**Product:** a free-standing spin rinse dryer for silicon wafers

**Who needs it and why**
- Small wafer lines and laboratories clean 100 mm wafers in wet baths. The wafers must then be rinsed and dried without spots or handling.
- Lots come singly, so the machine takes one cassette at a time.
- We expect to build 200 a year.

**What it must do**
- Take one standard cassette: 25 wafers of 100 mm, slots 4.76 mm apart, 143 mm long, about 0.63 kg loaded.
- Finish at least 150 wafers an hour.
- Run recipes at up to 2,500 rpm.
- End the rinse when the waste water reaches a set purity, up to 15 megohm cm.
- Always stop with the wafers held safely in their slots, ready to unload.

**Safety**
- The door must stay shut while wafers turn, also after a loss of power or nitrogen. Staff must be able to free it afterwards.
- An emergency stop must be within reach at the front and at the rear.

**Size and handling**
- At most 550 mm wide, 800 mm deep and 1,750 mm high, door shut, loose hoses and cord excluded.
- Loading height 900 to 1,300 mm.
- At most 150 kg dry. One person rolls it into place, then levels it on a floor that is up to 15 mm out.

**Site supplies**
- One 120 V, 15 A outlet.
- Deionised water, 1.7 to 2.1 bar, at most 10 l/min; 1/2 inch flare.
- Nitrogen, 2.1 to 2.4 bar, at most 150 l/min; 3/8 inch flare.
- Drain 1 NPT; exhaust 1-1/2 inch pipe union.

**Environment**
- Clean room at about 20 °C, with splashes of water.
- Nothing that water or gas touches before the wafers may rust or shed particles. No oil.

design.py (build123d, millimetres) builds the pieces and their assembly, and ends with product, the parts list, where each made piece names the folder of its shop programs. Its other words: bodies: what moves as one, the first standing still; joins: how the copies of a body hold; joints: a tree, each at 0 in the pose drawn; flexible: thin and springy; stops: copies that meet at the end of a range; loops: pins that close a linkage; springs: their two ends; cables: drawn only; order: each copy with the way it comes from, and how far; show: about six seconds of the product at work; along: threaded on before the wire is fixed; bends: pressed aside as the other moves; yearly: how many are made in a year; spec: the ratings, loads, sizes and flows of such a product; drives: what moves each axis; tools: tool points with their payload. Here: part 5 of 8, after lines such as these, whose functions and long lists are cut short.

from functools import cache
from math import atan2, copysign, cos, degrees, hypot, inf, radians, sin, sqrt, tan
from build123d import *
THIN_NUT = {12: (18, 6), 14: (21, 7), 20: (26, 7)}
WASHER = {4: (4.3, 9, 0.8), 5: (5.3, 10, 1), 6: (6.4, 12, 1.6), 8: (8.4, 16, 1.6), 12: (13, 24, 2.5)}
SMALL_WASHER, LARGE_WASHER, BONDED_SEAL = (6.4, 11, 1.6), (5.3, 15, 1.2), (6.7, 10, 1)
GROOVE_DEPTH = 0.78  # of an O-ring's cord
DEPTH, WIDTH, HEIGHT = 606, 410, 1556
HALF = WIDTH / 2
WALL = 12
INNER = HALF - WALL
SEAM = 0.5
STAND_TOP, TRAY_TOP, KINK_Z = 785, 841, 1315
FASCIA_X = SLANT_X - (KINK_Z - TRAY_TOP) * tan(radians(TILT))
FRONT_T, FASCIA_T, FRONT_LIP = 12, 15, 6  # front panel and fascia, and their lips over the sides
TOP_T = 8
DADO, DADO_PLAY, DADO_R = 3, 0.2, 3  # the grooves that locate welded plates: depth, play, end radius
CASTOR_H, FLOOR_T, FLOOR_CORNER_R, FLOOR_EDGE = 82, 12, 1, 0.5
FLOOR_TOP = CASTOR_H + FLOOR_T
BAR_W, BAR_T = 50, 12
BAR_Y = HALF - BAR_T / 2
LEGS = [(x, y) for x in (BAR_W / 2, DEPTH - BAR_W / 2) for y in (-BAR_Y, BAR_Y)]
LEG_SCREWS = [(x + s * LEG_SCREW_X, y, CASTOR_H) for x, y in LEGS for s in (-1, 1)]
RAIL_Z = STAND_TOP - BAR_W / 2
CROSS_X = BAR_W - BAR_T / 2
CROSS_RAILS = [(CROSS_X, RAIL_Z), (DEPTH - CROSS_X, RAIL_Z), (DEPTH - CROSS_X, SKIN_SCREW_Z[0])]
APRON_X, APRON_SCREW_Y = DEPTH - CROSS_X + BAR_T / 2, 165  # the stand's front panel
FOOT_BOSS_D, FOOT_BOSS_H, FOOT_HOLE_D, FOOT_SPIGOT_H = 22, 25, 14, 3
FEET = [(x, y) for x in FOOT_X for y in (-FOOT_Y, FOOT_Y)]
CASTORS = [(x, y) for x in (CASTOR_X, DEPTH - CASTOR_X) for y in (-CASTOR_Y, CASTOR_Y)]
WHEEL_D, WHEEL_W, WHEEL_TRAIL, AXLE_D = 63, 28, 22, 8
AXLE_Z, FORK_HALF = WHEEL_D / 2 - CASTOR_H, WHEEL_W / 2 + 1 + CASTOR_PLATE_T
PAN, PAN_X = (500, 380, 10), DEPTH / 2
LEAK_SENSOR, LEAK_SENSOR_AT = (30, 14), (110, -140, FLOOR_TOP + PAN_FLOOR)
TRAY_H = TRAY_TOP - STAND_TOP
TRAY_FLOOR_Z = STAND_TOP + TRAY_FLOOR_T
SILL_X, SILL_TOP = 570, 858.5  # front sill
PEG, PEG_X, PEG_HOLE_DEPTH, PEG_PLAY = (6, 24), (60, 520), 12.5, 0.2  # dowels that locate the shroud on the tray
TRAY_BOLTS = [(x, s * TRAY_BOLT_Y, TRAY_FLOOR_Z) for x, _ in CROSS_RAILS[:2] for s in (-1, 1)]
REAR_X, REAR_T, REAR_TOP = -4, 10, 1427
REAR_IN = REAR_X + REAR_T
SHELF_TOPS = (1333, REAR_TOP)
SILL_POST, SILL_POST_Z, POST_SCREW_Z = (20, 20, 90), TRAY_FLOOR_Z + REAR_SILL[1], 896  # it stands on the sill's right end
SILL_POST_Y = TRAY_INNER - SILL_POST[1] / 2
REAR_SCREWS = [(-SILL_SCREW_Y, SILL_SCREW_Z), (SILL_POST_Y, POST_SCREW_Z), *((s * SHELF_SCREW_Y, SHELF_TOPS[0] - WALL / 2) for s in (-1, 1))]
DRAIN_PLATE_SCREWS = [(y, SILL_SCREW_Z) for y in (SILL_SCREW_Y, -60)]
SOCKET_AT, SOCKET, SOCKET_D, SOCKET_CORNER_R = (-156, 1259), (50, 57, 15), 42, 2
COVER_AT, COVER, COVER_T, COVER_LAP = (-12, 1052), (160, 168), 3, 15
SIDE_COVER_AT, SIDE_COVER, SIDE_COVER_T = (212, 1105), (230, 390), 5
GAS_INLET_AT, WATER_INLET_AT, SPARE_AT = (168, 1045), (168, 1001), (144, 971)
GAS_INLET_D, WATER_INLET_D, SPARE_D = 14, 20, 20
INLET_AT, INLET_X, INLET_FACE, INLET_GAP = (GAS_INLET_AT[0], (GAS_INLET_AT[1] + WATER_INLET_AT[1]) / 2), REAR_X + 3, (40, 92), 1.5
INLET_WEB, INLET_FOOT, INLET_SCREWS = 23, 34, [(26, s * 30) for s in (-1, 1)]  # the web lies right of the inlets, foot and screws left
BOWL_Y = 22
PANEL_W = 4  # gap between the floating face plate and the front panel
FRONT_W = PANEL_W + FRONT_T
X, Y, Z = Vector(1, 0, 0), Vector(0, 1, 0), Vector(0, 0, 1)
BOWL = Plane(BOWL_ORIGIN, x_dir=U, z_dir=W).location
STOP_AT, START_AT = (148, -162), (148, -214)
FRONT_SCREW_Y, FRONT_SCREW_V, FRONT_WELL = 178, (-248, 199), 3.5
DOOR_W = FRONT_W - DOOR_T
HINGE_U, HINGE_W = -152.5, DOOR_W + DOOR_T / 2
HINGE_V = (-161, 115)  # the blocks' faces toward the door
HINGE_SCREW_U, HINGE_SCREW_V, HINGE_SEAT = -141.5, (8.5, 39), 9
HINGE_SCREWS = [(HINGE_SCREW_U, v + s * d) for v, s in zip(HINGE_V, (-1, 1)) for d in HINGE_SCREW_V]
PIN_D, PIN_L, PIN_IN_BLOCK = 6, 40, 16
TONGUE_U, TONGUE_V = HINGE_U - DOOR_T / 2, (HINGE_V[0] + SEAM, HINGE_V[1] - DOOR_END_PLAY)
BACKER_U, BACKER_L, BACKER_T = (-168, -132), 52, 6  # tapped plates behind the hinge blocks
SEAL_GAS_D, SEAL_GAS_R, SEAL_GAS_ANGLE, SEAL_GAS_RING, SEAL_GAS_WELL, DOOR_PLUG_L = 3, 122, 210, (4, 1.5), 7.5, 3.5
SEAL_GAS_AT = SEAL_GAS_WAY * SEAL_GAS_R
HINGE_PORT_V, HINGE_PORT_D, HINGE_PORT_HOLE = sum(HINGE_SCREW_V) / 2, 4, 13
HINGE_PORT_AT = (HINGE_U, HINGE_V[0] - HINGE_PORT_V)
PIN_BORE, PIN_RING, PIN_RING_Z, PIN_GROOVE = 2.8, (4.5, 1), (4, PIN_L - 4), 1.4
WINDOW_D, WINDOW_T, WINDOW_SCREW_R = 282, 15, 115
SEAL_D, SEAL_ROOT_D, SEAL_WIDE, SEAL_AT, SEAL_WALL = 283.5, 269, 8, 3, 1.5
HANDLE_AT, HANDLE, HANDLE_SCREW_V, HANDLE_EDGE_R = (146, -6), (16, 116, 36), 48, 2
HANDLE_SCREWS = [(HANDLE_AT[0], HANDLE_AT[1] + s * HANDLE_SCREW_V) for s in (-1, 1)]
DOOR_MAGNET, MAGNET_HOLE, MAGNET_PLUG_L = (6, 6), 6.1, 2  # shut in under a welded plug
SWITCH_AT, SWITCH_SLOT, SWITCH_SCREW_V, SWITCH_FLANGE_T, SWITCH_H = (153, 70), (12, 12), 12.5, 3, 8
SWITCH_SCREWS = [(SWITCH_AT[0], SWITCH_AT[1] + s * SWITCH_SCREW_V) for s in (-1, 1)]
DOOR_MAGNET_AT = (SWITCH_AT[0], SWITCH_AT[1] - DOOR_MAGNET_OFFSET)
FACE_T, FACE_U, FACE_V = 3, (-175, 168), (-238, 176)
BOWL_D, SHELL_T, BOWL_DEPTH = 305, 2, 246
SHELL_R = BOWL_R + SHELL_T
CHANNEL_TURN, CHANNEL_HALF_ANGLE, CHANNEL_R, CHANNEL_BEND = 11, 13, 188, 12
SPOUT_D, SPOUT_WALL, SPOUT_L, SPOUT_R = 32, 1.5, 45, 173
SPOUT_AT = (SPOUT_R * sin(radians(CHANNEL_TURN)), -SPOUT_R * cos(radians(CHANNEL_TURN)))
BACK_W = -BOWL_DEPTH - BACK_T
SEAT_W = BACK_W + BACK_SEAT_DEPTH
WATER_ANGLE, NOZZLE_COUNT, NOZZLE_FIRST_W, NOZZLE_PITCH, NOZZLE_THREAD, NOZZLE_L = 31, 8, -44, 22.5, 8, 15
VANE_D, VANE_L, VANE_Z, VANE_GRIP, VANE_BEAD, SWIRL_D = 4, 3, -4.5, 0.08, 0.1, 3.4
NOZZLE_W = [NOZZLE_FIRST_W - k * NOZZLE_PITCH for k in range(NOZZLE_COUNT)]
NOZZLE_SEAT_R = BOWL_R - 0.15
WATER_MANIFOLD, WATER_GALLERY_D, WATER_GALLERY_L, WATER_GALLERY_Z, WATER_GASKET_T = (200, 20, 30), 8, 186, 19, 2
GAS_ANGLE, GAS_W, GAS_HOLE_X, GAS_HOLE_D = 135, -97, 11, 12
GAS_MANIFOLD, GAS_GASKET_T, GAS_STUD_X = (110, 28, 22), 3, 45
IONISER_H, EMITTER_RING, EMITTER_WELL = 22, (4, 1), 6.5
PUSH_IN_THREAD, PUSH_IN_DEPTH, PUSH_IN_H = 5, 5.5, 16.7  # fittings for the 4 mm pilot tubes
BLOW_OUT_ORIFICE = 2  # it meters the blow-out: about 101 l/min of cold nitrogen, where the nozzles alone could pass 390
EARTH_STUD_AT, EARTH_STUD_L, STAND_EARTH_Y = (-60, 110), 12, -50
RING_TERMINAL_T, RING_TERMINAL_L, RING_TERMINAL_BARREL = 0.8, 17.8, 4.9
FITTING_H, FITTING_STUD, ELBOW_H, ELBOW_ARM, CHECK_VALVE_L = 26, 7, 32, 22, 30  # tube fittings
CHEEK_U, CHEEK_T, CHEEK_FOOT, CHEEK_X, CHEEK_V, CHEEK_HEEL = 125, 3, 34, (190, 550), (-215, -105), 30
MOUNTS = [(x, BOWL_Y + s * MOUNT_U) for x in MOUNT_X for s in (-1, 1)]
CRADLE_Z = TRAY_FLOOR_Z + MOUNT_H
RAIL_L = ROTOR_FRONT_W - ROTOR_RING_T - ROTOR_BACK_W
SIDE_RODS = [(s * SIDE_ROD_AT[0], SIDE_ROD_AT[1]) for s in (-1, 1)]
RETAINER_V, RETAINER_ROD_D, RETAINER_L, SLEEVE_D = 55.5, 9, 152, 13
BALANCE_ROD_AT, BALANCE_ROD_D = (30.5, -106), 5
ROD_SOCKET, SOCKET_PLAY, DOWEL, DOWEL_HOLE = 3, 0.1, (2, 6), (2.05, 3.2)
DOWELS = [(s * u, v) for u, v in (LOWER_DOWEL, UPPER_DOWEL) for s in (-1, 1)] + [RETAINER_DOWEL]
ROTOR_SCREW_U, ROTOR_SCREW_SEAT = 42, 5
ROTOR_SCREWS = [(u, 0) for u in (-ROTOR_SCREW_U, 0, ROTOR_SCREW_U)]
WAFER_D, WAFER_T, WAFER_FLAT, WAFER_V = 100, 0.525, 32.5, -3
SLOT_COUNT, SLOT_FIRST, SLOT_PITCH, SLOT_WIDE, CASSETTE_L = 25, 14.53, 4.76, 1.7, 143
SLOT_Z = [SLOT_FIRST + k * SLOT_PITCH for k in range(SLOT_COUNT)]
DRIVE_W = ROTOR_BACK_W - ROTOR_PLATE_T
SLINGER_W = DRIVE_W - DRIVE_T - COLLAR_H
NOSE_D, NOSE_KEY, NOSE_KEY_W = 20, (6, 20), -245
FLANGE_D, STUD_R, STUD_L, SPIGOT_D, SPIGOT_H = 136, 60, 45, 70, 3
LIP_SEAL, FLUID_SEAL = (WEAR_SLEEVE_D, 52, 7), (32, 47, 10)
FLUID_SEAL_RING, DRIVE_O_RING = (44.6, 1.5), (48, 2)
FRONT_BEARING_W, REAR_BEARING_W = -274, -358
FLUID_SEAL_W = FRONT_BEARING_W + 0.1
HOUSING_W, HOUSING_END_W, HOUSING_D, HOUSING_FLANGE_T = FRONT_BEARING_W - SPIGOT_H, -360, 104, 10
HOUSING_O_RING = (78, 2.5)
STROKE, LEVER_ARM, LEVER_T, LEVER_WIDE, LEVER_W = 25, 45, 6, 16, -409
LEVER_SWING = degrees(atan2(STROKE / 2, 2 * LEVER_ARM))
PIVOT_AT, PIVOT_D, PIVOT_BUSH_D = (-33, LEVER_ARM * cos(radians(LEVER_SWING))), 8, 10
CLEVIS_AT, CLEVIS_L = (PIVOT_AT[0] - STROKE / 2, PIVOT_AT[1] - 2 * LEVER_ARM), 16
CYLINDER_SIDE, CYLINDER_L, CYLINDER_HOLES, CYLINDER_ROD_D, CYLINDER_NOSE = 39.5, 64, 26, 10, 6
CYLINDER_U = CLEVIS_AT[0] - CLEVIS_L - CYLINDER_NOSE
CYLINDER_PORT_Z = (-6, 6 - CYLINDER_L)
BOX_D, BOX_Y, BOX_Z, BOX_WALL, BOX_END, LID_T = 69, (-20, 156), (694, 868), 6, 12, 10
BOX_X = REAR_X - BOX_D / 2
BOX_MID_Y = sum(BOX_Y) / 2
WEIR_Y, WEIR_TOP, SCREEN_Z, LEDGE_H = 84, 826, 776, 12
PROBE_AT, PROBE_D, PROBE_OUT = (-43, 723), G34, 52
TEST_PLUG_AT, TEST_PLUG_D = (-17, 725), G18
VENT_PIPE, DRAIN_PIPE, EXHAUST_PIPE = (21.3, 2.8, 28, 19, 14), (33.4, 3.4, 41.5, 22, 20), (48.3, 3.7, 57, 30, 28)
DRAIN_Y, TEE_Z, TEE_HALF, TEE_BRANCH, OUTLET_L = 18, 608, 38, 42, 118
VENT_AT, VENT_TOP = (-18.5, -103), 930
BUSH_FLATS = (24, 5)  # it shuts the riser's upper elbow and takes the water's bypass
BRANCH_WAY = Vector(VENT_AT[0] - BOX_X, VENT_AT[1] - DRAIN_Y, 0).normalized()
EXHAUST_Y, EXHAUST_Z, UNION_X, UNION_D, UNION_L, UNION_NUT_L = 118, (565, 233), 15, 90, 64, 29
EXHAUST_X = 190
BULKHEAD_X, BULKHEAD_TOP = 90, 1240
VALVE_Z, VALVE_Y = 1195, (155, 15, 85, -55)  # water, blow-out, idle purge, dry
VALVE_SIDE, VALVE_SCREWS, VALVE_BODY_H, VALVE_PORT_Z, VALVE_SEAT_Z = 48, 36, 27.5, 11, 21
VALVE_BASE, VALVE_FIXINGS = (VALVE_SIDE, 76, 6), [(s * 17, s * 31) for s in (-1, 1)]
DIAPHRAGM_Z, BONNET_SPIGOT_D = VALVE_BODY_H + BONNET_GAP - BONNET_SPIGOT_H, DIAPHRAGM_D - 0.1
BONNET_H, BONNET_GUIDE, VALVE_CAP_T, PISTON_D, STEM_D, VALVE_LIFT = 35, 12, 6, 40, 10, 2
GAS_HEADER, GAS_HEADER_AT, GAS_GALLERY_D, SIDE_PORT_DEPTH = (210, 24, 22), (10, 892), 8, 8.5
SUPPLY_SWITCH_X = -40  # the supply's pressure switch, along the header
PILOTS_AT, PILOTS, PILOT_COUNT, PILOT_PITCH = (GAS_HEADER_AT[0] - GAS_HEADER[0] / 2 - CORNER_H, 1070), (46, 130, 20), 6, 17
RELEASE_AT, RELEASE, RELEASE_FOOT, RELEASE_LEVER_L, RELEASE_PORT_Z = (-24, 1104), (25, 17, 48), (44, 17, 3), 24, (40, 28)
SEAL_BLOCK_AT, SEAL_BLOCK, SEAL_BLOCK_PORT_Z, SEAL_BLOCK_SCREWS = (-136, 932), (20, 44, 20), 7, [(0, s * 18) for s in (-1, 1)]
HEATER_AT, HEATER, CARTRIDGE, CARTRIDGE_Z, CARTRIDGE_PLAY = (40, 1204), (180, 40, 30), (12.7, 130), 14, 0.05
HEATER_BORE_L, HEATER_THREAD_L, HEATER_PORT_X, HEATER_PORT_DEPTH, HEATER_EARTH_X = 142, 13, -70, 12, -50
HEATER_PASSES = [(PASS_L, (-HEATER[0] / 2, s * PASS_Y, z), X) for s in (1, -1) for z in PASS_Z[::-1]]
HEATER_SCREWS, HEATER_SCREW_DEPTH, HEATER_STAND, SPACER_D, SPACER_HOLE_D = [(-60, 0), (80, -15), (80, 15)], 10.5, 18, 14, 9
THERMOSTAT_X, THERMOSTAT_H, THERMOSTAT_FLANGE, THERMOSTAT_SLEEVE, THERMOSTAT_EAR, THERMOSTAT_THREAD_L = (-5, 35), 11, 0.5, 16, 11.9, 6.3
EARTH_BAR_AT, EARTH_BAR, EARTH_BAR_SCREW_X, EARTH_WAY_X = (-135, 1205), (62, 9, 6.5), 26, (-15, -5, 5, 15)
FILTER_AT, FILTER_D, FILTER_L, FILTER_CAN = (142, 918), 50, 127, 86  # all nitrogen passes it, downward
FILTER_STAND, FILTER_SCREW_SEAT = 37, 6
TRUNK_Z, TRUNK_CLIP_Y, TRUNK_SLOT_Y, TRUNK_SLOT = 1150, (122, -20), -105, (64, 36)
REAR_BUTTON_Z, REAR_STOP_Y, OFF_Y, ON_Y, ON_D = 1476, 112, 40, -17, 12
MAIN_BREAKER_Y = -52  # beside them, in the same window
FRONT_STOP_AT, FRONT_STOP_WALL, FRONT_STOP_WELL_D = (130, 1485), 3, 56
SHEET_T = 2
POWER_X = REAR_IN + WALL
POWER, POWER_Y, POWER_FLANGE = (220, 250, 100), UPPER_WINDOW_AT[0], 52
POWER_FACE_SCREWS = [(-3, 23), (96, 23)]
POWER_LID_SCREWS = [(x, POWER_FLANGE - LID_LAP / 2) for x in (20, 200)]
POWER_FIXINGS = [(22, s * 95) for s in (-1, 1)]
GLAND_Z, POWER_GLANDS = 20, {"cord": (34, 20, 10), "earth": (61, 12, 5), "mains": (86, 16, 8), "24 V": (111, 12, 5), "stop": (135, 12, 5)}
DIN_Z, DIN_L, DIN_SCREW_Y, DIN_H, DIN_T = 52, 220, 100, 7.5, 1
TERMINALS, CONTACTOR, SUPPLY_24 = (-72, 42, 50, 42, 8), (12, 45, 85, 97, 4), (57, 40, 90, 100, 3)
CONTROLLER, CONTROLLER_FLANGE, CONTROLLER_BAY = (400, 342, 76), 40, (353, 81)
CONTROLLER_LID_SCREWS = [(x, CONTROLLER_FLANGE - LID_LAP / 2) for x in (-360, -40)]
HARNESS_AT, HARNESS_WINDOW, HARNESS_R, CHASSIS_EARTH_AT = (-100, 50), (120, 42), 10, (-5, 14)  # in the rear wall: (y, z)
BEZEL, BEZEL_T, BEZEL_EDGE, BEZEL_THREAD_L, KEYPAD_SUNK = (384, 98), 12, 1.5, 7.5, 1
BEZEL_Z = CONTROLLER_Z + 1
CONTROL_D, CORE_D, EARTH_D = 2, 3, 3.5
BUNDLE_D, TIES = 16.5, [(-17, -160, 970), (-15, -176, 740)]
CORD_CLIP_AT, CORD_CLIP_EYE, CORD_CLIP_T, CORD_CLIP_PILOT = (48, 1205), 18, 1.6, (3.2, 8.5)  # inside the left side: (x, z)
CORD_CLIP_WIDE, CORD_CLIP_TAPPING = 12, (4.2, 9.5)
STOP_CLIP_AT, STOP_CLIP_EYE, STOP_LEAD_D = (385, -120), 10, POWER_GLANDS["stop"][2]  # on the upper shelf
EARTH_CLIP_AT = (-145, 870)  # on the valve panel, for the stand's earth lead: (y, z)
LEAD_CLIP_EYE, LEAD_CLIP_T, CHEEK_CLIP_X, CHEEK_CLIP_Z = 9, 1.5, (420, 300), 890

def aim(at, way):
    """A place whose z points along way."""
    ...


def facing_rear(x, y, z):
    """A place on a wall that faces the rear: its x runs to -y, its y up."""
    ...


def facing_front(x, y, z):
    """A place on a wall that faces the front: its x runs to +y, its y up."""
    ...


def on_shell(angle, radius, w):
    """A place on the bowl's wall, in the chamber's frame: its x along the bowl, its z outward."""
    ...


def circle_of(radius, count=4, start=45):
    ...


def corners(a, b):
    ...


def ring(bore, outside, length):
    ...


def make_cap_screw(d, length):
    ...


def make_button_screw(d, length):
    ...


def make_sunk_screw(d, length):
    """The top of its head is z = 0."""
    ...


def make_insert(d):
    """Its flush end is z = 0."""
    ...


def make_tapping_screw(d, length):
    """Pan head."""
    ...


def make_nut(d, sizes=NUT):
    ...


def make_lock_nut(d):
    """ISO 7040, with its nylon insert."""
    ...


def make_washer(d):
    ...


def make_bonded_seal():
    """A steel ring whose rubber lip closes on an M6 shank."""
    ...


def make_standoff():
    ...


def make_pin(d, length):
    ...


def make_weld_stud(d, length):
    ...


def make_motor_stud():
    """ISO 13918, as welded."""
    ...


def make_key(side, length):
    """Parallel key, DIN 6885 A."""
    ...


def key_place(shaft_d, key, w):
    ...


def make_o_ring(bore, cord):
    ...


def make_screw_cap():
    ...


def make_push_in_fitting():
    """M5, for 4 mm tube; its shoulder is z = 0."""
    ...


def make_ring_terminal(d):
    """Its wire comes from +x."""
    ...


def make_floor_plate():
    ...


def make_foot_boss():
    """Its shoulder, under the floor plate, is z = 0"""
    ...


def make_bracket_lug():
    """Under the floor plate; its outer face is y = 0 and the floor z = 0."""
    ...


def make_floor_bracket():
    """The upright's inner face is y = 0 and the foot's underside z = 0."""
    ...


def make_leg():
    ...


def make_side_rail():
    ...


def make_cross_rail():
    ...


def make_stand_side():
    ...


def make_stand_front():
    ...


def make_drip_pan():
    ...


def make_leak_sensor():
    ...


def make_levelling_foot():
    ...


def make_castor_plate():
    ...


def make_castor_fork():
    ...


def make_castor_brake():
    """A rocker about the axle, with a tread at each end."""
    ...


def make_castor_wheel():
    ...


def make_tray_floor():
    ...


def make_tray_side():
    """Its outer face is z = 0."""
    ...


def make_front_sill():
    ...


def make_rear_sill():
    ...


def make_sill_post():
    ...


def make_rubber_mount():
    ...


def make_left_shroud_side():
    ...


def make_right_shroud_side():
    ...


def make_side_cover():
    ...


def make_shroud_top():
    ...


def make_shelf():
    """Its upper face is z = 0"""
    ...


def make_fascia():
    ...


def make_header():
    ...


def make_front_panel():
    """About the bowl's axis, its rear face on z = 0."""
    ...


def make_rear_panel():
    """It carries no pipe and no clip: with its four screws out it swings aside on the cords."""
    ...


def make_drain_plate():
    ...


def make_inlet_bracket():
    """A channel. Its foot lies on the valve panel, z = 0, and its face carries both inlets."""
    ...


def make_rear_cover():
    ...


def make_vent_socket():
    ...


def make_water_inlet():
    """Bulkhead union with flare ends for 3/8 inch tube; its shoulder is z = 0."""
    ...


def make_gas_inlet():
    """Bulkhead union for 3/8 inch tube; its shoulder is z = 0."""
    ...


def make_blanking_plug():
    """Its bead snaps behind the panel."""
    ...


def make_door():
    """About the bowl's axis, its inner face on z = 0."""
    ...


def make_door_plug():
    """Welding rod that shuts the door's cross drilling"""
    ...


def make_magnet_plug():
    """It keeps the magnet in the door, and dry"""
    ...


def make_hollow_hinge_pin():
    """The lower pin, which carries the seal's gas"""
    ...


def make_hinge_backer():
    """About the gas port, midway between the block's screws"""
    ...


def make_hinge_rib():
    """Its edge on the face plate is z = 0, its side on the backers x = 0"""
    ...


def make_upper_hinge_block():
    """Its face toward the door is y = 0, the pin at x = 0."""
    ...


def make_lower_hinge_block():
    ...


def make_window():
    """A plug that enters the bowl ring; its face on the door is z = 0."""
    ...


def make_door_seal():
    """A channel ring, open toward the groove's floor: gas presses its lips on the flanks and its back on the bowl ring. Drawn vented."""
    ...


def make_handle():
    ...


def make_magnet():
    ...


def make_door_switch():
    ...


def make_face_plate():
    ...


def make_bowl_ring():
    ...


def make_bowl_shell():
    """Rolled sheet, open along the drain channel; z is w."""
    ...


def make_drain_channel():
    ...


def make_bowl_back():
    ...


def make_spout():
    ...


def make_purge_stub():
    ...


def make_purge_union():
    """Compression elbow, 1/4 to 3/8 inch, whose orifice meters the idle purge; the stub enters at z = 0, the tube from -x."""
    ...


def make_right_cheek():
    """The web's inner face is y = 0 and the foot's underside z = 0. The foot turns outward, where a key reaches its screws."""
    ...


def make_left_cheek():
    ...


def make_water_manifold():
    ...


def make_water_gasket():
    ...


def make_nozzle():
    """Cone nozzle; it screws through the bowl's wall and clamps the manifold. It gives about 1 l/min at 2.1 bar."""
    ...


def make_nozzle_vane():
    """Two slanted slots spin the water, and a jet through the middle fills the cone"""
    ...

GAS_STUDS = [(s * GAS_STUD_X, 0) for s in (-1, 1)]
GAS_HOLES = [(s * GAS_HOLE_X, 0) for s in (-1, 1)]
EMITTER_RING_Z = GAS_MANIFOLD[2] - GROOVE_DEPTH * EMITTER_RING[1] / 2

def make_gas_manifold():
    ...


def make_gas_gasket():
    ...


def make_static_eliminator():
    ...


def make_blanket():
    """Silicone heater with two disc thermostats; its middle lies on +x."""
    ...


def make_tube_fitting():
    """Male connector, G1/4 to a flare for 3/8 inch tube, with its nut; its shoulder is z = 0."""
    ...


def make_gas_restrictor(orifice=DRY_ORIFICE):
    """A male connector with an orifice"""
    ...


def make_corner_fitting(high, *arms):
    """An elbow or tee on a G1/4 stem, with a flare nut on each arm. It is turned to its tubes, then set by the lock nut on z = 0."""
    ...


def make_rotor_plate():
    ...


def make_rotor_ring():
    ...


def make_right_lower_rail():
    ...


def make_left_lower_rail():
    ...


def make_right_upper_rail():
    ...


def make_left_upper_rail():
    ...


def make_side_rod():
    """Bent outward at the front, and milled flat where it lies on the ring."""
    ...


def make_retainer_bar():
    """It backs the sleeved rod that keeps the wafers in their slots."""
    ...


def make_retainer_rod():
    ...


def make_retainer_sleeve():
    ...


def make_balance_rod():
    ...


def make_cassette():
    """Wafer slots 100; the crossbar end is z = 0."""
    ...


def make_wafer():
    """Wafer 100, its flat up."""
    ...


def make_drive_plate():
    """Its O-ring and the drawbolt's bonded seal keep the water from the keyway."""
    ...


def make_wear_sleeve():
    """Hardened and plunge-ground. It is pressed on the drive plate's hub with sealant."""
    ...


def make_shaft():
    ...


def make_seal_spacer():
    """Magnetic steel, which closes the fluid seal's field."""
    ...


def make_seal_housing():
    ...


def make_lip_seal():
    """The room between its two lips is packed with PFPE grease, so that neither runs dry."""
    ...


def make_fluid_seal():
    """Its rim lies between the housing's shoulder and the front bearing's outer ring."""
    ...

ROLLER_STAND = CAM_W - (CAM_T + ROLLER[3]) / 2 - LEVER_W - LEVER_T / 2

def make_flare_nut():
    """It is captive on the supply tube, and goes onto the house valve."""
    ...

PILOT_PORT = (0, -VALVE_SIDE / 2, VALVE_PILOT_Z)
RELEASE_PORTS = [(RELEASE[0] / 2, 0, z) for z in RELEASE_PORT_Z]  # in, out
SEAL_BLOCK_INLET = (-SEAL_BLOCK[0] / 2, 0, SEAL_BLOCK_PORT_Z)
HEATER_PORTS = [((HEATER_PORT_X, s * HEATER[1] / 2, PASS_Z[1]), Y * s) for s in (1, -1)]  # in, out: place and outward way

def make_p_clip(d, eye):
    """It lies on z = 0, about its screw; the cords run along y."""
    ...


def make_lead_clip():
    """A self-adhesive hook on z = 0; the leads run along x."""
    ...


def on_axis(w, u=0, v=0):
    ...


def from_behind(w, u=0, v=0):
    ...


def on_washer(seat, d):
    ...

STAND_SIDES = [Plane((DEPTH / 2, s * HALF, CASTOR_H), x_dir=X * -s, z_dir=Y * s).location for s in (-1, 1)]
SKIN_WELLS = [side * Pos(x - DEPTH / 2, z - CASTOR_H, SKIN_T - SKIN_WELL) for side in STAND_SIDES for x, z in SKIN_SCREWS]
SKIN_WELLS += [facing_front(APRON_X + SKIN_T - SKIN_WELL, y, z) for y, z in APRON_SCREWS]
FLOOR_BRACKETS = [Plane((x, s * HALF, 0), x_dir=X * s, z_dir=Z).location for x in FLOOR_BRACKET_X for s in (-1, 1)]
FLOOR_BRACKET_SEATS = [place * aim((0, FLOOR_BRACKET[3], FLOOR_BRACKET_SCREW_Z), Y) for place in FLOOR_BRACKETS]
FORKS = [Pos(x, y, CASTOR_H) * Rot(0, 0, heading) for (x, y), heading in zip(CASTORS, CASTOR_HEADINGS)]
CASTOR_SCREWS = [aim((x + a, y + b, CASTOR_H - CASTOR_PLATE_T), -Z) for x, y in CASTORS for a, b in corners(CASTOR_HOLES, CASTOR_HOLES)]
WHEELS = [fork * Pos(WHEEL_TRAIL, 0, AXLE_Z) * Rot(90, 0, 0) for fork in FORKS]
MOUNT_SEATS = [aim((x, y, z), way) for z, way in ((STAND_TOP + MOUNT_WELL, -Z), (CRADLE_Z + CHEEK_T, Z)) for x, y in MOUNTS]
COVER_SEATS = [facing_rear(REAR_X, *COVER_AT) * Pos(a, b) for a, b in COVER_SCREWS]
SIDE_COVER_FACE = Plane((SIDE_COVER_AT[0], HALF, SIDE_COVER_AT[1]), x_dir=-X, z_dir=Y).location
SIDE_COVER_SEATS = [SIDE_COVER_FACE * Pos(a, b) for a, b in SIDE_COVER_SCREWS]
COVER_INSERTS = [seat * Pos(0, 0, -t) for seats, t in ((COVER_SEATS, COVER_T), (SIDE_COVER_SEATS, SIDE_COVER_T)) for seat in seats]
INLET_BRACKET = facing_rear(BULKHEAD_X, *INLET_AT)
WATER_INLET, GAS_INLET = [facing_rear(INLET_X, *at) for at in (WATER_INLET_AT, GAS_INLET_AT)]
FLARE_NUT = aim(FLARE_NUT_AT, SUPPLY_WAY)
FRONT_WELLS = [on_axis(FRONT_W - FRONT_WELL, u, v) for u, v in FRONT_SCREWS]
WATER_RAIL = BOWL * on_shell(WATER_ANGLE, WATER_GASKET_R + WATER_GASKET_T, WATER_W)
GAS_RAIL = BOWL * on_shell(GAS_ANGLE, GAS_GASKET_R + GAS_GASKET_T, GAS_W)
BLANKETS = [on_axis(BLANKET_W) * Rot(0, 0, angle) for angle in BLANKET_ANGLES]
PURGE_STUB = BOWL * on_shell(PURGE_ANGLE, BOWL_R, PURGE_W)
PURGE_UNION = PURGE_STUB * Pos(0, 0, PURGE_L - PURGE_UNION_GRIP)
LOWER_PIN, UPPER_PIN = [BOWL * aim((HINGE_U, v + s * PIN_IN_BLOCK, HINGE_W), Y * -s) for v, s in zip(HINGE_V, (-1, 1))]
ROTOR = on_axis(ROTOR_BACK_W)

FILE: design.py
LEVER = on_axis(LEVER_W, *PIVOT_AT) * Rot(0, 0, -LEVER_SWING)
FOLLOWER = LEVER * Pos(0, -LEVER_ARM, LEVER_T / 2 + ROLLER_STAND)
CYLINDER = BOWL * Plane((CYLINDER_U, CLEVIS_AT[1], LEVER_W), x_dir=Z, z_dir=X).location
DRAIN_BOX = Pos(BOX_X, BOX_MID_Y, BOX_Z[0])
LEDGE = Pos(BOX_X, BOX_Y[0] + BOX_END, SCREEN_Z)
PROBE_PORT, TEST_PORT = [aim((x, BOX_Y[0], z), -Y) for x, z in (PROBE_AT, TEST_PLUG_AT)]
FLOOR_PORTS = [aim((BOX_X, y, BOX_Z[0]), -Z) for y in (DRAIN_Y, EXHAUST_Y)]
TEE = Plane((BOX_X, DRAIN_Y, TEE_Z), x_dir=BRANCH_WAY.cross(Z), z_dir=Z).location
VENT_ELBOWS = [((*VENT_AT, TEE_Z), -BRANCH_WAY, Z), ((*VENT_AT, VENT_TOP), X, -Z)]
EXHAUST_ELBOWS = [((BOX_X, EXHAUST_Y, EXHAUST_Z[0]), X, Z), ((EXHAUST_X, EXHAUST_Y, EXHAUST_Z[0]), -X, -Z),
                  ((EXHAUST_X, EXHAUST_Y, EXHAUST_Z[1]), -X, Z)]
VALVES = [facing_rear(BULKHEAD_X - VALVE_BASE[2], y, VALVE_Z) for y in VALVE_Y]
BONNETS = [valve * Pos(0, 0, DIAPHRAGM_Z) for valve in VALVES]
VALVE_SCREW_SEATS = [bonnet * Pos(a, b, BONNET_H + VALVE_CAP_T) for bonnet in BONNETS for a, b in corners(VALVE_SCREWS, VALVE_SCREWS)]
HEADER_BLOCK = facing_rear(BULKHEAD_X, *GAS_HEADER_AT)
PILOT_BLOCK = facing_rear(BULKHEAD_X, *PILOTS_AT)
HEATER_BLOCK = facing_front(BULKHEAD_X + WALL + HEATER_STAND, *HEATER_AT)
EARTH_STUDS = [BOWL * Plane((*EARTH_STUD_AT, BACK_W), x_dir=Y, z_dir=-Z).location,
               HEATER_BLOCK * Pos(HEATER_EARTH_X, 0, HEATER[2]) * Rot(0, 0, 180),
               facing_front(CROSS_X + BAR_T / 2, STAND_EARTH_Y, RAIL_Z) * Rot(0, 0, 180)]
EARTH_BLOCK = facing_front(BULKHEAD_X + WALL, *EARTH_BAR_AT)
SPACER_SEATS = [HEATER_BLOCK * aim((a, b, -HEATER_STAND - WALL), -Z) for a, b in HEATER_SCREWS]
FILTER_CLIP = facing_rear(BULKHEAD_X, *FILTER_AT)
FILTER = Pos(BULKHEAD_X - FILTER_STAND, *FILTER_AT)
RELEASE_VALVE, SEAL_TEE = facing_rear(BULKHEAD_X, *RELEASE_AT), facing_rear(BULKHEAD_X, *SEAL_BLOCK_AT)
PRESSURE_SWITCHES = [HEADER_BLOCK * Pos(SUPPLY_SWITCH_X, 0, GAS_HEADER[2]), HEATER_BLOCK * Plane(HEATER_PASSES[0][1], x_dir=Z, z_dir=-X).location,
                     SEAL_TEE * Pos(0, 0, SEAL_BLOCK[2])]
VALVE_NAMES = ("water valve", "blow-out valve", "idle purge valve", "dry valve")
PORTS = {
    "water manifold": WATER_RAIL * aim((-WATER_MANIFOLD[0] / 2, 0, WATER_GALLERY_Z), -X),
    "gas manifold": GAS_RAIL * aim((0, -GAS_MANIFOLD[1] / 2, GAS_MANIFOLD[2] / 2), -Y),
    **{f"heater {end}": HEATER_BLOCK * aim(*port) for end, port in zip(("in", "out"), HEATER_PORTS)},
    "header in": HEADER_BLOCK * aim((GAS_HEADER_AT[0] - VALVE_Y[-1], -GAS_HEADER[1] / 2, VALVE_PORT_Z), -Y),
    "header out": HEADER_BLOCK * aim((GAS_HEADER[0] / 2, 0, VALVE_PORT_Z), X),
    **{f"header to {name}": HEADER_BLOCK * aim((GAS_HEADER_AT[0] - y, GAS_HEADER[1] / 2, VALVE_PORT_Z), Y)
       for name, y in zip(VALVE_NAMES[1:], VALVE_Y[1:])},
    **{f"{name} {end}": valve * aim((0, s * VALVE_SIDE / 2, VALVE_PORT_Z), Y * s)
       for name, valve in zip(VALVE_NAMES, VALVES) for end, s in (("in", -1), ("out", 1))},
    "pilot check valve": HEADER_BLOCK * aim((GAS_HEADER[0] / 2 + CHECK_VALVE_L, 0, VALVE_PORT_Z), X),
    "bypass": facing_front(VENT_AT[0] + VENT_PIPE[4] + VENT_PIPE[3] + BUSH_FLATS[1], VENT_AT[1], VENT_TOP),
    "check valve": VALVES[1] * aim((0, VALVE_SIDE / 2 + CHECK_VALVE_L, VALVE_PORT_Z), Y),
}
# One check valve keeps the water out of the nitrogen; the other keeps the door seal up if the nitrogen fails
CHECKED = ("blow-out valve out", "header out")
ELBOWS = {name: Plane(PORTS[name].position, x_dir=arm, z_dir=Plane(PORTS[name]).z_dir).location
          for name, arm in {"header in": Y, "pilot check valve": Z, "check valve": Y, "idle purge valve out": X, "bypass": Y}.items()}
BLOW_OUT_TEE = Plane(PORTS["water valve out"].position, x_dir=-Y, z_dir=Z).location
BYPASS_TEE = Plane(PORTS["water valve in"].position, x_dir=-Y, z_dir=-Z).location
CONNECTORS = {name: place for name, place in PORTS.items()
              if name not in (*ELBOWS, *CHECKED, "water valve in", "water valve out", "gas manifold", "header to blow-out valve")}
THERMOSTAT, CUT_OUT = [HEATER_BLOCK * Pos(x, 0, HEATER[2]) for x in THERMOSTAT_X]
CYLINDER_PORTS = [CYLINDER * aim((0, -CYLINDER_SIDE / 2, z), -Y) for z in CYLINDER_PORT_Z]
PUSH_INS = [from_behind(0, *HINGE_PORT_AT), CYLINDER_PORTS[1], *[bonnet * aim(PILOT_PORT, -Y) for bonnet in BONNETS]]  # one for each pilot
SEAL_PORTS = [*(RELEASE_VALVE * aim(at, X) for at in RELEASE_PORTS), SEAL_TEE * aim(SEAL_BLOCK_INLET, -X), SEAL_TEE * aim((0, 0, 0), -Z)]
POWER_BOX = Pos(POWER_X, POWER_Y, REAR_TOP)
GLANDS = {name: POWER_BOX * Plane((x, -POWER[1] / 2, GLAND_Z), x_dir=X, z_dir=-Y).location for name, (x, _, _) in POWER_GLANDS.items()}
LID_SEATS = [POWER_BOX * aim((x, s * (POWER[1] / 2 + SHEET_T), z), Y * s) for s in (-1, 1) for x, z in POWER_LID_SCREWS]
DIN_RAIL = facing_rear(POWER_X + POWER[0] - SHEET_T, POWER_Y, REAR_TOP + DIN_Z)
CLINCH_SEATS = [*(DIN_RAIL * aim((s * DIN_SCREW_Y, 0, -SHEET_T), -Z) for s in (-1, 1)), *(POWER_BOX * Pos(x, y, SHEET_T) for x, y in POWER_FIXINGS)]
DIN_PLACES = {device: DIN_RAIL * Pos(-device[0], 0, DIN_H) for device in (TERMINALS, CONTACTOR, SUPPLY_24)}
MAIN_BREAKER = facing_rear(POWER_X, MAIN_BREAKER_Y, REAR_BUTTON_Z)
CHASSIS = Pos(FASCIA_X, 0, SHELF_TOPS[0])
CONTROLLER_LID_SEATS = [CHASSIS * aim((x, s * (CONTROLLER[1] / 2 + SHEET_T), z), Y * s) for s in (-1, 1) for x, z in CONTROLLER_LID_SCREWS]
HARNESS = CHASSIS * facing_front(-CONTROLLER[0], *HARNESS_AT)
EARTH_SEATS = [*(POWER_BOX * facing_front(SHEET_T, y, z) * Rot(0, 0, 180) for y, z in POWER_FACE_SCREWS),
               CHASSIS * facing_front(SHEET_T - CONTROLLER[0], *CHASSIS_EARTH_AT) * Rot(0, 0, 90)]
CORD_CLIP = Plane((CORD_CLIP_AT[0], -INNER, CORD_CLIP_AT[1]), x_dir=X, z_dir=Y).location
TRUNK_CLIPS = [facing_front(BULKHEAD_X + WALL, y, TRUNK_Z + CORD_CLIP_EYE) * Rot(0, 0, 90) for y in TRUNK_CLIP_Y]
LEAD_CLIPS = [Plane((x, BOWL_Y + s * (CHEEK_U + CHEEK_T), CHEEK_CLIP_Z), x_dir=X * -s, z_dir=Y * s).location for s in (1, -1) for x in CHEEK_CLIP_X]
STOP_CLIP = Pos(*STOP_CLIP_AT, REAR_TOP) * Rot(0, 0, -90)
EARTH_CLIP = facing_front(BULKHEAD_X + WALL, *EARTH_CLIP_AT)
HANGER = Pos(CROSS_X, EXHAUST_Y, EXHAUST_Z[0])
CONTROL_FACE = facing_front(FASCIA_X + BEZEL_T, 0, BEZEL_Z)
STOP, START = on_axis(0, *STOP_AT), on_axis(0, *START_AT)
EMERGENCY_STOPS = [facing_rear(POWER_X, REAR_STOP_Y, REAR_BUTTON_Z), facing_front(FASCIA_X, *FRONT_STOP_AT)]
OFF, ON = facing_rear(POWER_X, OFF_Y, REAR_BUTTON_Z), facing_rear(POWER_X, ON_Y, REAR_BUTTON_Z)
CONTACTS = [button * Pos(0, 0, -t) for button, t in zip((STOP, START, OFF, *EMERGENCY_STOPS), (FACE_T, FACE_T, SHEET_T, SHEET_T, FRONT_STOP_WALL))]

if __name__ == "__main__":
    cap_screw, button_screw, nut, washer = cache(make_cap_screw), cache(make_button_screw), cache(make_nut), cache(make_washer)
    screw_cap, nozzle, wafer, tube_fitting, standoff = make_screw_cap(), make_nozzle(), make_wafer(), make_tube_fitting(), make_standoff()
    assembly = Compound(children=[
        Pos(0, 0, CASTOR_H) * make_floor_plate(),  # Floor plate-1
        *[Pos(x, y, CASTOR_H) * make_foot_boss() for x, y in FEET],  # Foot boss
        *[place * make_bracket_lug() for place in FLOOR_BRACKETS],  # Bracket lug
        *[Pos(x, y, FLOOR_TOP) * Rot(0, 0, 180 * (x > DEPTH / 2)) * make_leg() for x, y in LEGS],  # Leg
        *[Pos(DEPTH / 2, s * BAR_Y, RAIL_Z) * make_side_rail() for s in (-1, 1)],  # Side rail
        *[Pos(x, 0, z) * make_cross_rail() for x, z in CROSS_RAILS],  # Cross rail
        *[aim(p, -Z) * button_screw(6, 25) for p in LEG_SCREWS],  # Leg screw
        *[side * make_stand_side() for side in STAND_SIDES],  # Stand side panel
        facing_front(APRON_X, 0, FLOOR_TOP) * make_stand_front(),  # Stand front panel-1
        *[well * washer(6) for well in SKIN_WELLS],  # Stand panel washer
        *[on_washer(well, 6) * button_screw(6, 16) for well in SKIN_WELLS],  # Stand panel screw
        *[seat * screw_cap for seat in [on_washer(well, 6) for well in SKIN_WELLS] + FRONT_WELLS],  # Screw cap
        Pos(PAN_X, 0, FLOOR_TOP) * make_drip_pan(),  # Drip pan-1
        Pos(LEAK_SENSOR_AT) * make_leak_sensor(),  # Leak sensor-1
        *[Pos(x, y, 0) * make_levelling_foot() for x, y in FEET],  # Levelling foot
        *[aim((x, y, CASTOR_H - FOOT_BOSS_H), -Z) * nut(10) for x, y in FEET],  # Foot nut
        *[Pos(x, y, CASTOR_H) * make_castor_plate() for x, y in CASTORS],  # Castor plate
        *[fork * make_castor_fork() for fork in FORKS],  # Castor fork
        *[fork * Pos(WHEEL_TRAIL, FORK_HALF, AXLE_Z) * make_castor_brake() for fork in FORKS],  # Castor brake
        *[wheel * make_castor_wheel() for wheel in WHEELS],  # Castor wheel
        *[seat * button_screw(6, 12) for seat in CASTOR_SCREWS],  # Castor screw
        *[place * make_floor_bracket() for place in FLOOR_BRACKETS],  # Floor bracket
        *[seat * washer(8) for seat in FLOOR_BRACKET_SEATS],  # Bracket washer
        *[on_washer(seat, 8) * cap_screw(8, 20) for seat in FLOOR_BRACKET_SEATS],  # Bracket screw

        Pos(0, 0, STAND_TOP) * make_tray_floor(),  # Tray floor-1
        *[Plane((0, s * HALF, STAND_TOP + TRAY_H / 2), x_dir=X, z_dir=Y * s).location * make_tray_side() for s in (-1, 1)],  # Tray side
        Pos(SILL_X, 0, STAND_TOP) * make_front_sill(),  # Front sill-1
        Pos(REAR_IN, 0, TRAY_FLOOR_Z) * make_rear_sill(),  # Rear sill-1
        Pos(REAR_IN, SILL_POST_Y, SILL_POST_Z) * make_sill_post(),  # Sill post-1
        *[Pos(p) * washer(6) for p in TRAY_BOLTS],  # Tray washer
        *[on_washer(Pos(p), 6) * cap_screw(6, 25) for p in TRAY_BOLTS],  # Tray bolt
        *[Pos(x, y, TRAY_FLOOR_Z) * make_rubber_mount() for x, y in MOUNTS],  # Rubber mount
        *[seat * washer(8) for seat in MOUNT_SEATS],  # Mount washer
        *[on_washer(seat, 8) * button_screw(8, 16) for seat in MOUNT_SEATS[:4]],  # Lower mount screw
        *[on_washer(seat, 8) * cap_screw(8, 12) for seat in MOUNT_SEATS[4:]],  # Upper mount screw

        Plane((0, -INNER, TRAY_TOP), x_dir=X, z_dir=-Y).location * make_left_shroud_side(),  # Left shroud side-1
        Plane((0, INNER, TRAY_TOP), x_dir=X, z_dir=-Y).location * make_right_shroud_side(),  # Right shroud side-1
        *[Pos(x, s * (HALF - WALL / 2), TRAY_TOP - PEG[1] / 2) * make_pin(*PEG) for s in (-1, 1) for x in PEG_X],  # Shroud peg
        Pos(0, 0, HEIGHT - TOP_T) * make_shroud_top(),  # Shroud top-1
        *[Pos(0, 0, z) * make_shelf() for z in SHELF_TOPS],  # Shelf
        facing_front(FASCIA_X - FASCIA_T, 0, KINK_Z) * make_fascia(),  # Fascia-1
        on_axis(PANEL_W, -BOWL_Y, FRONT_SCREW_V[1]) * make_header(),  # Shroud header-1
        on_axis(PANEL_W) * make_front_panel(),  # Front panel-1
        *[well * washer(5) for well in FRONT_WELLS],  # Panel washer
        *[on_washer(well, 5) * button_screw(5, 20) for well in FRONT_WELLS],  # Front panel screw
        facing_rear(REAR_IN, 0, STAND_TOP) * make_rear_panel(),  # Rear panel-1
        facing_rear(REAR_IN, 0, STAND_TOP) * make_drain_plate(),  # Drain plate-1
        *[facing_rear(REAR_X, y, z) * make_sunk_screw(4, 20) for y, z in REAR_SCREWS + DRAIN_PLATE_SCREWS],  # Rear panel screw
        facing_rear(REAR_X + COVER_T, *COVER_AT) * make_rear_cover(),  # Rear cover-1
        SIDE_COVER_FACE * Pos(0, 0, -SIDE_COVER_T) * make_side_cover(),  # Side cover-1
        *[place * make_insert(4) for place in COVER_INSERTS],  # Cover insert
        *[seat * button_screw(4, 10) for seat in COVER_SEATS + SIDE_COVER_SEATS],  # Cover screw
        facing_rear(REAR_X + DADO, *SOCKET_AT) * make_vent_socket(),  # Vent socket-1
        INLET_BRACKET * make_inlet_bracket(),  # Inlet bracket-1
        *[INLET_BRACKET * Pos(a, b, SHEET_T) * button_screw(4, 10) for a, b in INLET_SCREWS],  # Inlet bracket screw
        WATER_INLET * make_water_inlet(),  # Water inlet-1
        facing_front(INLET_X + SHEET_T, *WATER_INLET_AT) * make_nut(WATER_INLET_D, THIN_NUT),  # Water inlet nut-1
        GAS_INLET * make_gas_inlet(),  # Nitrogen inlet-1
        facing_front(INLET_X + SHEET_T, *GAS_INLET_AT) * make_nut(GAS_INLET_D, THIN_NUT),  # Nitrogen inlet nut-1
        facing_rear(REAR_X, *SPARE_AT) * make_blanking_plug(),  # Blanking plug-1
        *[place * make_p_clip(BUNDLE_D, CORD_CLIP_EYE) for place in (CORD_CLIP, *TRUNK_CLIPS)],  # Cord clip
        STOP_CLIP * make_p_clip(STOP_LEAD_D, STOP_CLIP_EYE),  # Shelf clip-1
        EARTH_CLIP * make_p_clip(EARTH_D, STOP_CLIP_EYE),  # Earth lead clip-1
        *[place * Pos(0, 0, CORD_CLIP_T) * button_screw(4, 12) for place in (*TRUNK_CLIPS, EARTH_CLIP)],  # Trunk clip screw
        *[place * make_lead_clip() for place in LEAD_CLIPS],  # Lead clip
        *[clip * Pos(0, 0, CORD_CLIP_T) * make_tapping_screw(*CORD_CLIP_TAPPING) for clip in (CORD_CLIP, STOP_CLIP)],  # Cord clip screw
        FLARE_NUT * make_flare_nut(),  # Flare nut-1

        on_axis(-FACE_T) * make_face_plate(),  # Face plate-1
        on_axis(DOOR_W) * make_bowl_ring(),  # Bowl ring-1
        BOWL * make_bowl_shell(),  # Bowl shell-1

        on_axis(-BOWL_DEPTH) * Rot(0, 0, CHANNEL_TURN) * make_drain_channel(),  # Drain channel-1
        on_axis(BACK_W) * make_bowl_back(),  # Bowl back-1
        on_axis(-BOWL_DEPTH - SPOUT_L, *SPOUT_AT) * make_spout(),  # Spout-1
        PURGE_STUB * make_purge_stub(),  # Purge stub-1
        PURGE_UNION * make_purge_union(),  # Purge union-1
        Pos(CHEEK_X[0], BOWL_Y + CHEEK_U, CRADLE_Z) * make_right_cheek(),  # Right cheek-1
        Pos(CHEEK_X[0], BOWL_Y - CHEEK_U, CRADLE_Z) * make_left_cheek(),  # Left cheek-1
        *[on_axis(-FACE_T - BACKER_T, HINGE_U, v + s * HINGE_PORT_V) * make_hinge_backer() for v, s in zip(HINGE_V, (-1, 1))],  # Hinge backer
        on_axis(-FACE_T, BACKER_U[0]) * make_hinge_rib(),  # Hinge rib-1
        *[seat * make_weld_stud(5, EARTH_STUD_L) for seat in EARTH_STUDS],  # Earth stud
        *[seat * make_ring_terminal(5) for seat in EARTH_STUDS],  # Earth stud terminal
        *[seat * Pos(0, 0, RING_TERMINAL_T) * washer(5) for seat in EARTH_STUDS],  # Earth stud washer
        *[on_washer(seat * Pos(0, 0, RING_TERMINAL_T), 5) * nut(5) for seat in EARTH_STUDS],  # Earth stud nut
        *[from_behind(SEAT_W, u, v) * make_motor_stud() for u, v in circle_of(STUD_R)],  # Motor stud
        *[from_behind(HOUSING_W - HOUSING_FLANGE_T, u, v) * washer(6) for u, v in circle_of(STUD_R)],  # Motor washer
        *[from_behind(HOUSING_W - HOUSING_FLANGE_T - WASHER[6][2], u, v) * make_lock_nut(6) for u, v in circle_of(STUD_R)],  # Motor nut
        WATER_RAIL * Pos(0, 0, -WATER_GASKET_T) * make_water_gasket(),  # Water gasket-1
        WATER_RAIL * make_water_manifold(),  # Water manifold-1
        *[BOWL * on_shell(WATER_ANGLE, NOZZLE_SEAT_R, w) * nozzle for w in NOZZLE_W],  # Nozzle
        *[BOWL * on_shell(WATER_ANGLE, NOZZLE_SEAT_R + VANE_Z + VANE_L / 2, w) * make_nozzle_vane() for w in NOZZLE_W],  # Nozzle vane
        *[BOWL * on_shell(GAS_ANGLE, SHELL_R, GAS_W + x) * make_weld_stud(5, 55) for x, _ in GAS_STUDS],  # Gas stud
        GAS_RAIL * Pos(0, 0, -GAS_GASKET_T) * make_gas_gasket(),  # Gas gasket-1
        GAS_RAIL * make_gas_manifold(),  # Gas manifold-1
        *[GAS_RAIL * Pos(x, y, EMITTER_RING_Z) * make_o_ring(*EMITTER_RING) for x, y in GAS_HOLES],  # Emitter O-ring
        GAS_RAIL * Pos(0, 0, GAS_MANIFOLD[2]) * make_static_eliminator(),  # Static eliminator-1
        *[GAS_RAIL * Pos(x, 0, GAS_MANIFOLD[2] + IONISER_H) * washer(5) for x, _ in GAS_STUDS],  # Gas washer
        *[GAS_RAIL * Pos(x, 0, GAS_MANIFOLD[2] + IONISER_H + WASHER[5][2]) * make_lock_nut(5) for x, _ in GAS_STUDS],  # Gas nut
        *[place * make_blanket() for place in BLANKETS],  # Heater blanket
        *[port * tube_fitting for port in CONNECTORS.values()],  # Tube fitting
        PORTS["gas manifold"] * make_gas_restrictor(),  # Gas restrictor-1
        PORTS["header to blow-out valve"] * make_gas_restrictor(BLOW_OUT_ORIFICE),  # Blow-out restrictor-1
        *[port * make_corner_fitting(ELBOW_H, X) for port in ELBOWS.values()],  # Tube elbow
        *[port * make_insert(PUSH_IN_THREAD) for port in (PUSH_INS[0], *PUSH_INS[2:])],  # Pilot insert
        *[port * make_push_in_fitting() for port in PUSH_INS + SEAL_PORTS],  # Pilot fitting

        on_axis(DOOR_W) * make_door(),  # Door-1
        BOWL * aim((TONGUE_U + 0.2, SEAL_GAS_AT.Y, HINGE_W), X) * make_door_plug(),  # Door plug-1
        on_axis(DOOR_W) * make_window(),  # Window-1
        on_axis(DOOR_W - GROOVE_DEPTH * SEAL_GAS_RING[1] / 2) * Pos(SEAL_GAS_AT) * make_o_ring(*SEAL_GAS_RING),  # Window O-ring-1
        *[on_axis(FRONT_W, u, v) * button_screw(4, 20) for u, v in circle_of(WINDOW_SCREW_R)],  # Window screw
        on_axis(DOOR_W - SEAL_AT - SEAL_WIDE) * make_door_seal(),  # Door seal-1
        on_axis(FRONT_W, *HANDLE_AT) * make_handle(),  # Door handle-1
        *[from_behind(HINGE_W, u, v) * cap_screw(5, 20) for u, v in HANDLE_SCREWS],  # Handle screw
        on_axis(DOOR_W + MAGNET_PLUG_L, *DOOR_MAGNET_AT) * make_magnet(),  # Door magnet-1
        on_axis(DOOR_W, *DOOR_MAGNET_AT) * make_magnet_plug(),  # Magnet plug-1
        UPPER_PIN * make_pin(PIN_D, PIN_L),  # Hinge pin-1
        LOWER_PIN * make_hollow_hinge_pin(),  # Hollow hinge pin-1
        *[LOWER_PIN * Pos(0, 0, z) * make_o_ring(*PIN_RING) for z in PIN_RING_Z],  # Hinge O-ring
        LOWER_PIN * Pos(0, 0, PIN_IN_BLOCK) * ring(*WASHER[6][:2], SEAM),  # Door thrust washer-1
        on_axis(0, HINGE_U, HINGE_V[0]) * make_lower_hinge_block(),  # Lower hinge block-1
        on_axis(0, HINGE_U, HINGE_V[1]) * make_upper_hinge_block(),  # Upper hinge block-1
        *[on_axis(HINGE_SEAT, u, v) * ring(*SMALL_WASHER) for u, v in HINGE_SCREWS],  # Hinge washer
        *[on_axis(HINGE_SEAT + SMALL_WASHER[2], u, v) * cap_screw(6, 20) for u, v in HINGE_SCREWS],  # Hinge screw
        on_axis(-FACE_T, *SWITCH_AT) * make_door_switch(),  # Door switch-1
        *[from_behind(-FACE_T - SWITCH_FLANGE_T, u, v) * cap_screw(3, 6) for u, v in SWITCH_SCREWS],  # Switch screw

        ROTOR * make_rotor_plate(),  # Rotor plate-1
        ROTOR * Pos(0, 0, RAIL_L) * make_rotor_ring(),  # Rotor ring-1
        ROTOR * make_right_lower_rail(),  # Right lower rail-1
        ROTOR * make_left_lower_rail(),  # Left lower rail-1
        ROTOR * make_right_upper_rail(),  # Right upper rail-1
        ROTOR * make_left_upper_rail(),  # Left upper rail-1
        *[ROTOR * Pos(u, v) * Rot(0, 0, 180 * (u < 0)) * make_side_rod() for u, v in SIDE_RODS],  # Side rod
        ROTOR * make_retainer_bar(),  # Retainer bar-1
        ROTOR * Pos(0, RETAINER_V) * make_retainer_rod(),  # Retainer rod-1
        ROTOR * aim((0, RETAINER_V, RETAINER_L), -Z) * make_retainer_sleeve(),  # Retainer sleeve-1
        ROTOR * Pos(*BALANCE_ROD_AT) * make_balance_rod(),  # Balance rod-1
        *[ROTOR * Pos(u, v, z - DOWEL_HOLE[1]) * make_pin(*DOWEL) for z in (0, RAIL_L) for u, v in DOWELS],  # Rotor dowel
        ROTOR * Pos(0, 0, -ROTOR_SCREW_SEAT) * make_bonded_seal(),  # Drawbolt seal-1
        *[ROTOR * Pos(u, v, BONDED_SEAL[2] * (u == 0) - ROTOR_SCREW_SEAT) * cap_screw(6, 16) for u, v in ROTOR_SCREWS],  # Rotor screw
        ROTOR * make_cassette(),  # Cassette-1
        *[ROTOR * Pos(0, WAFER_V, z - SLOT_WIDE / 2) * wafer for z in SLOT_Z],  # Wafer

        on_axis(DRIVE_W) * make_drive_plate(),  # Drive plate-1
        on_axis(SLINGER_W) * make_wear_sleeve(),  # Wear sleeve-1
        on_axis(DRIVE_W - GROOVE_DEPTH * DRIVE_O_RING[1] / 2) * make_o_ring(*DRIVE_O_RING),  # Drive O-ring-1
        on_axis(DRIVE_W) * make_shaft(),  # Shaft-1
        BOWL * key_place(NOSE_D, NOSE_KEY, NOSE_KEY_W) * make_key(*NOSE_KEY),  # Drive key-1
        on_axis(FRONT_BEARING_W) * make_seal_spacer(),  # Seal spacer-1
        on_axis(SEAT_W) * make_seal_housing(),  # Seal housing-1
        on_axis(SEAT_W - GROOVE_DEPTH * HOUSING_O_RING[1] / 2) * make_o_ring(*HOUSING_O_RING),  # Housing O-ring-1
        on_axis(SEAT_W) * make_lip_seal(),  # Lip seal-1
        on_axis(FLUID_SEAL_W) * make_fluid_seal(),  # Magnetic fluid seal-1
        on_axis(FLUID_SEAL_W + FLUID_SEAL[2] / 2) * make_o_ring(*FLUID_SEAL_RING),  # Fluid seal O-ring-1
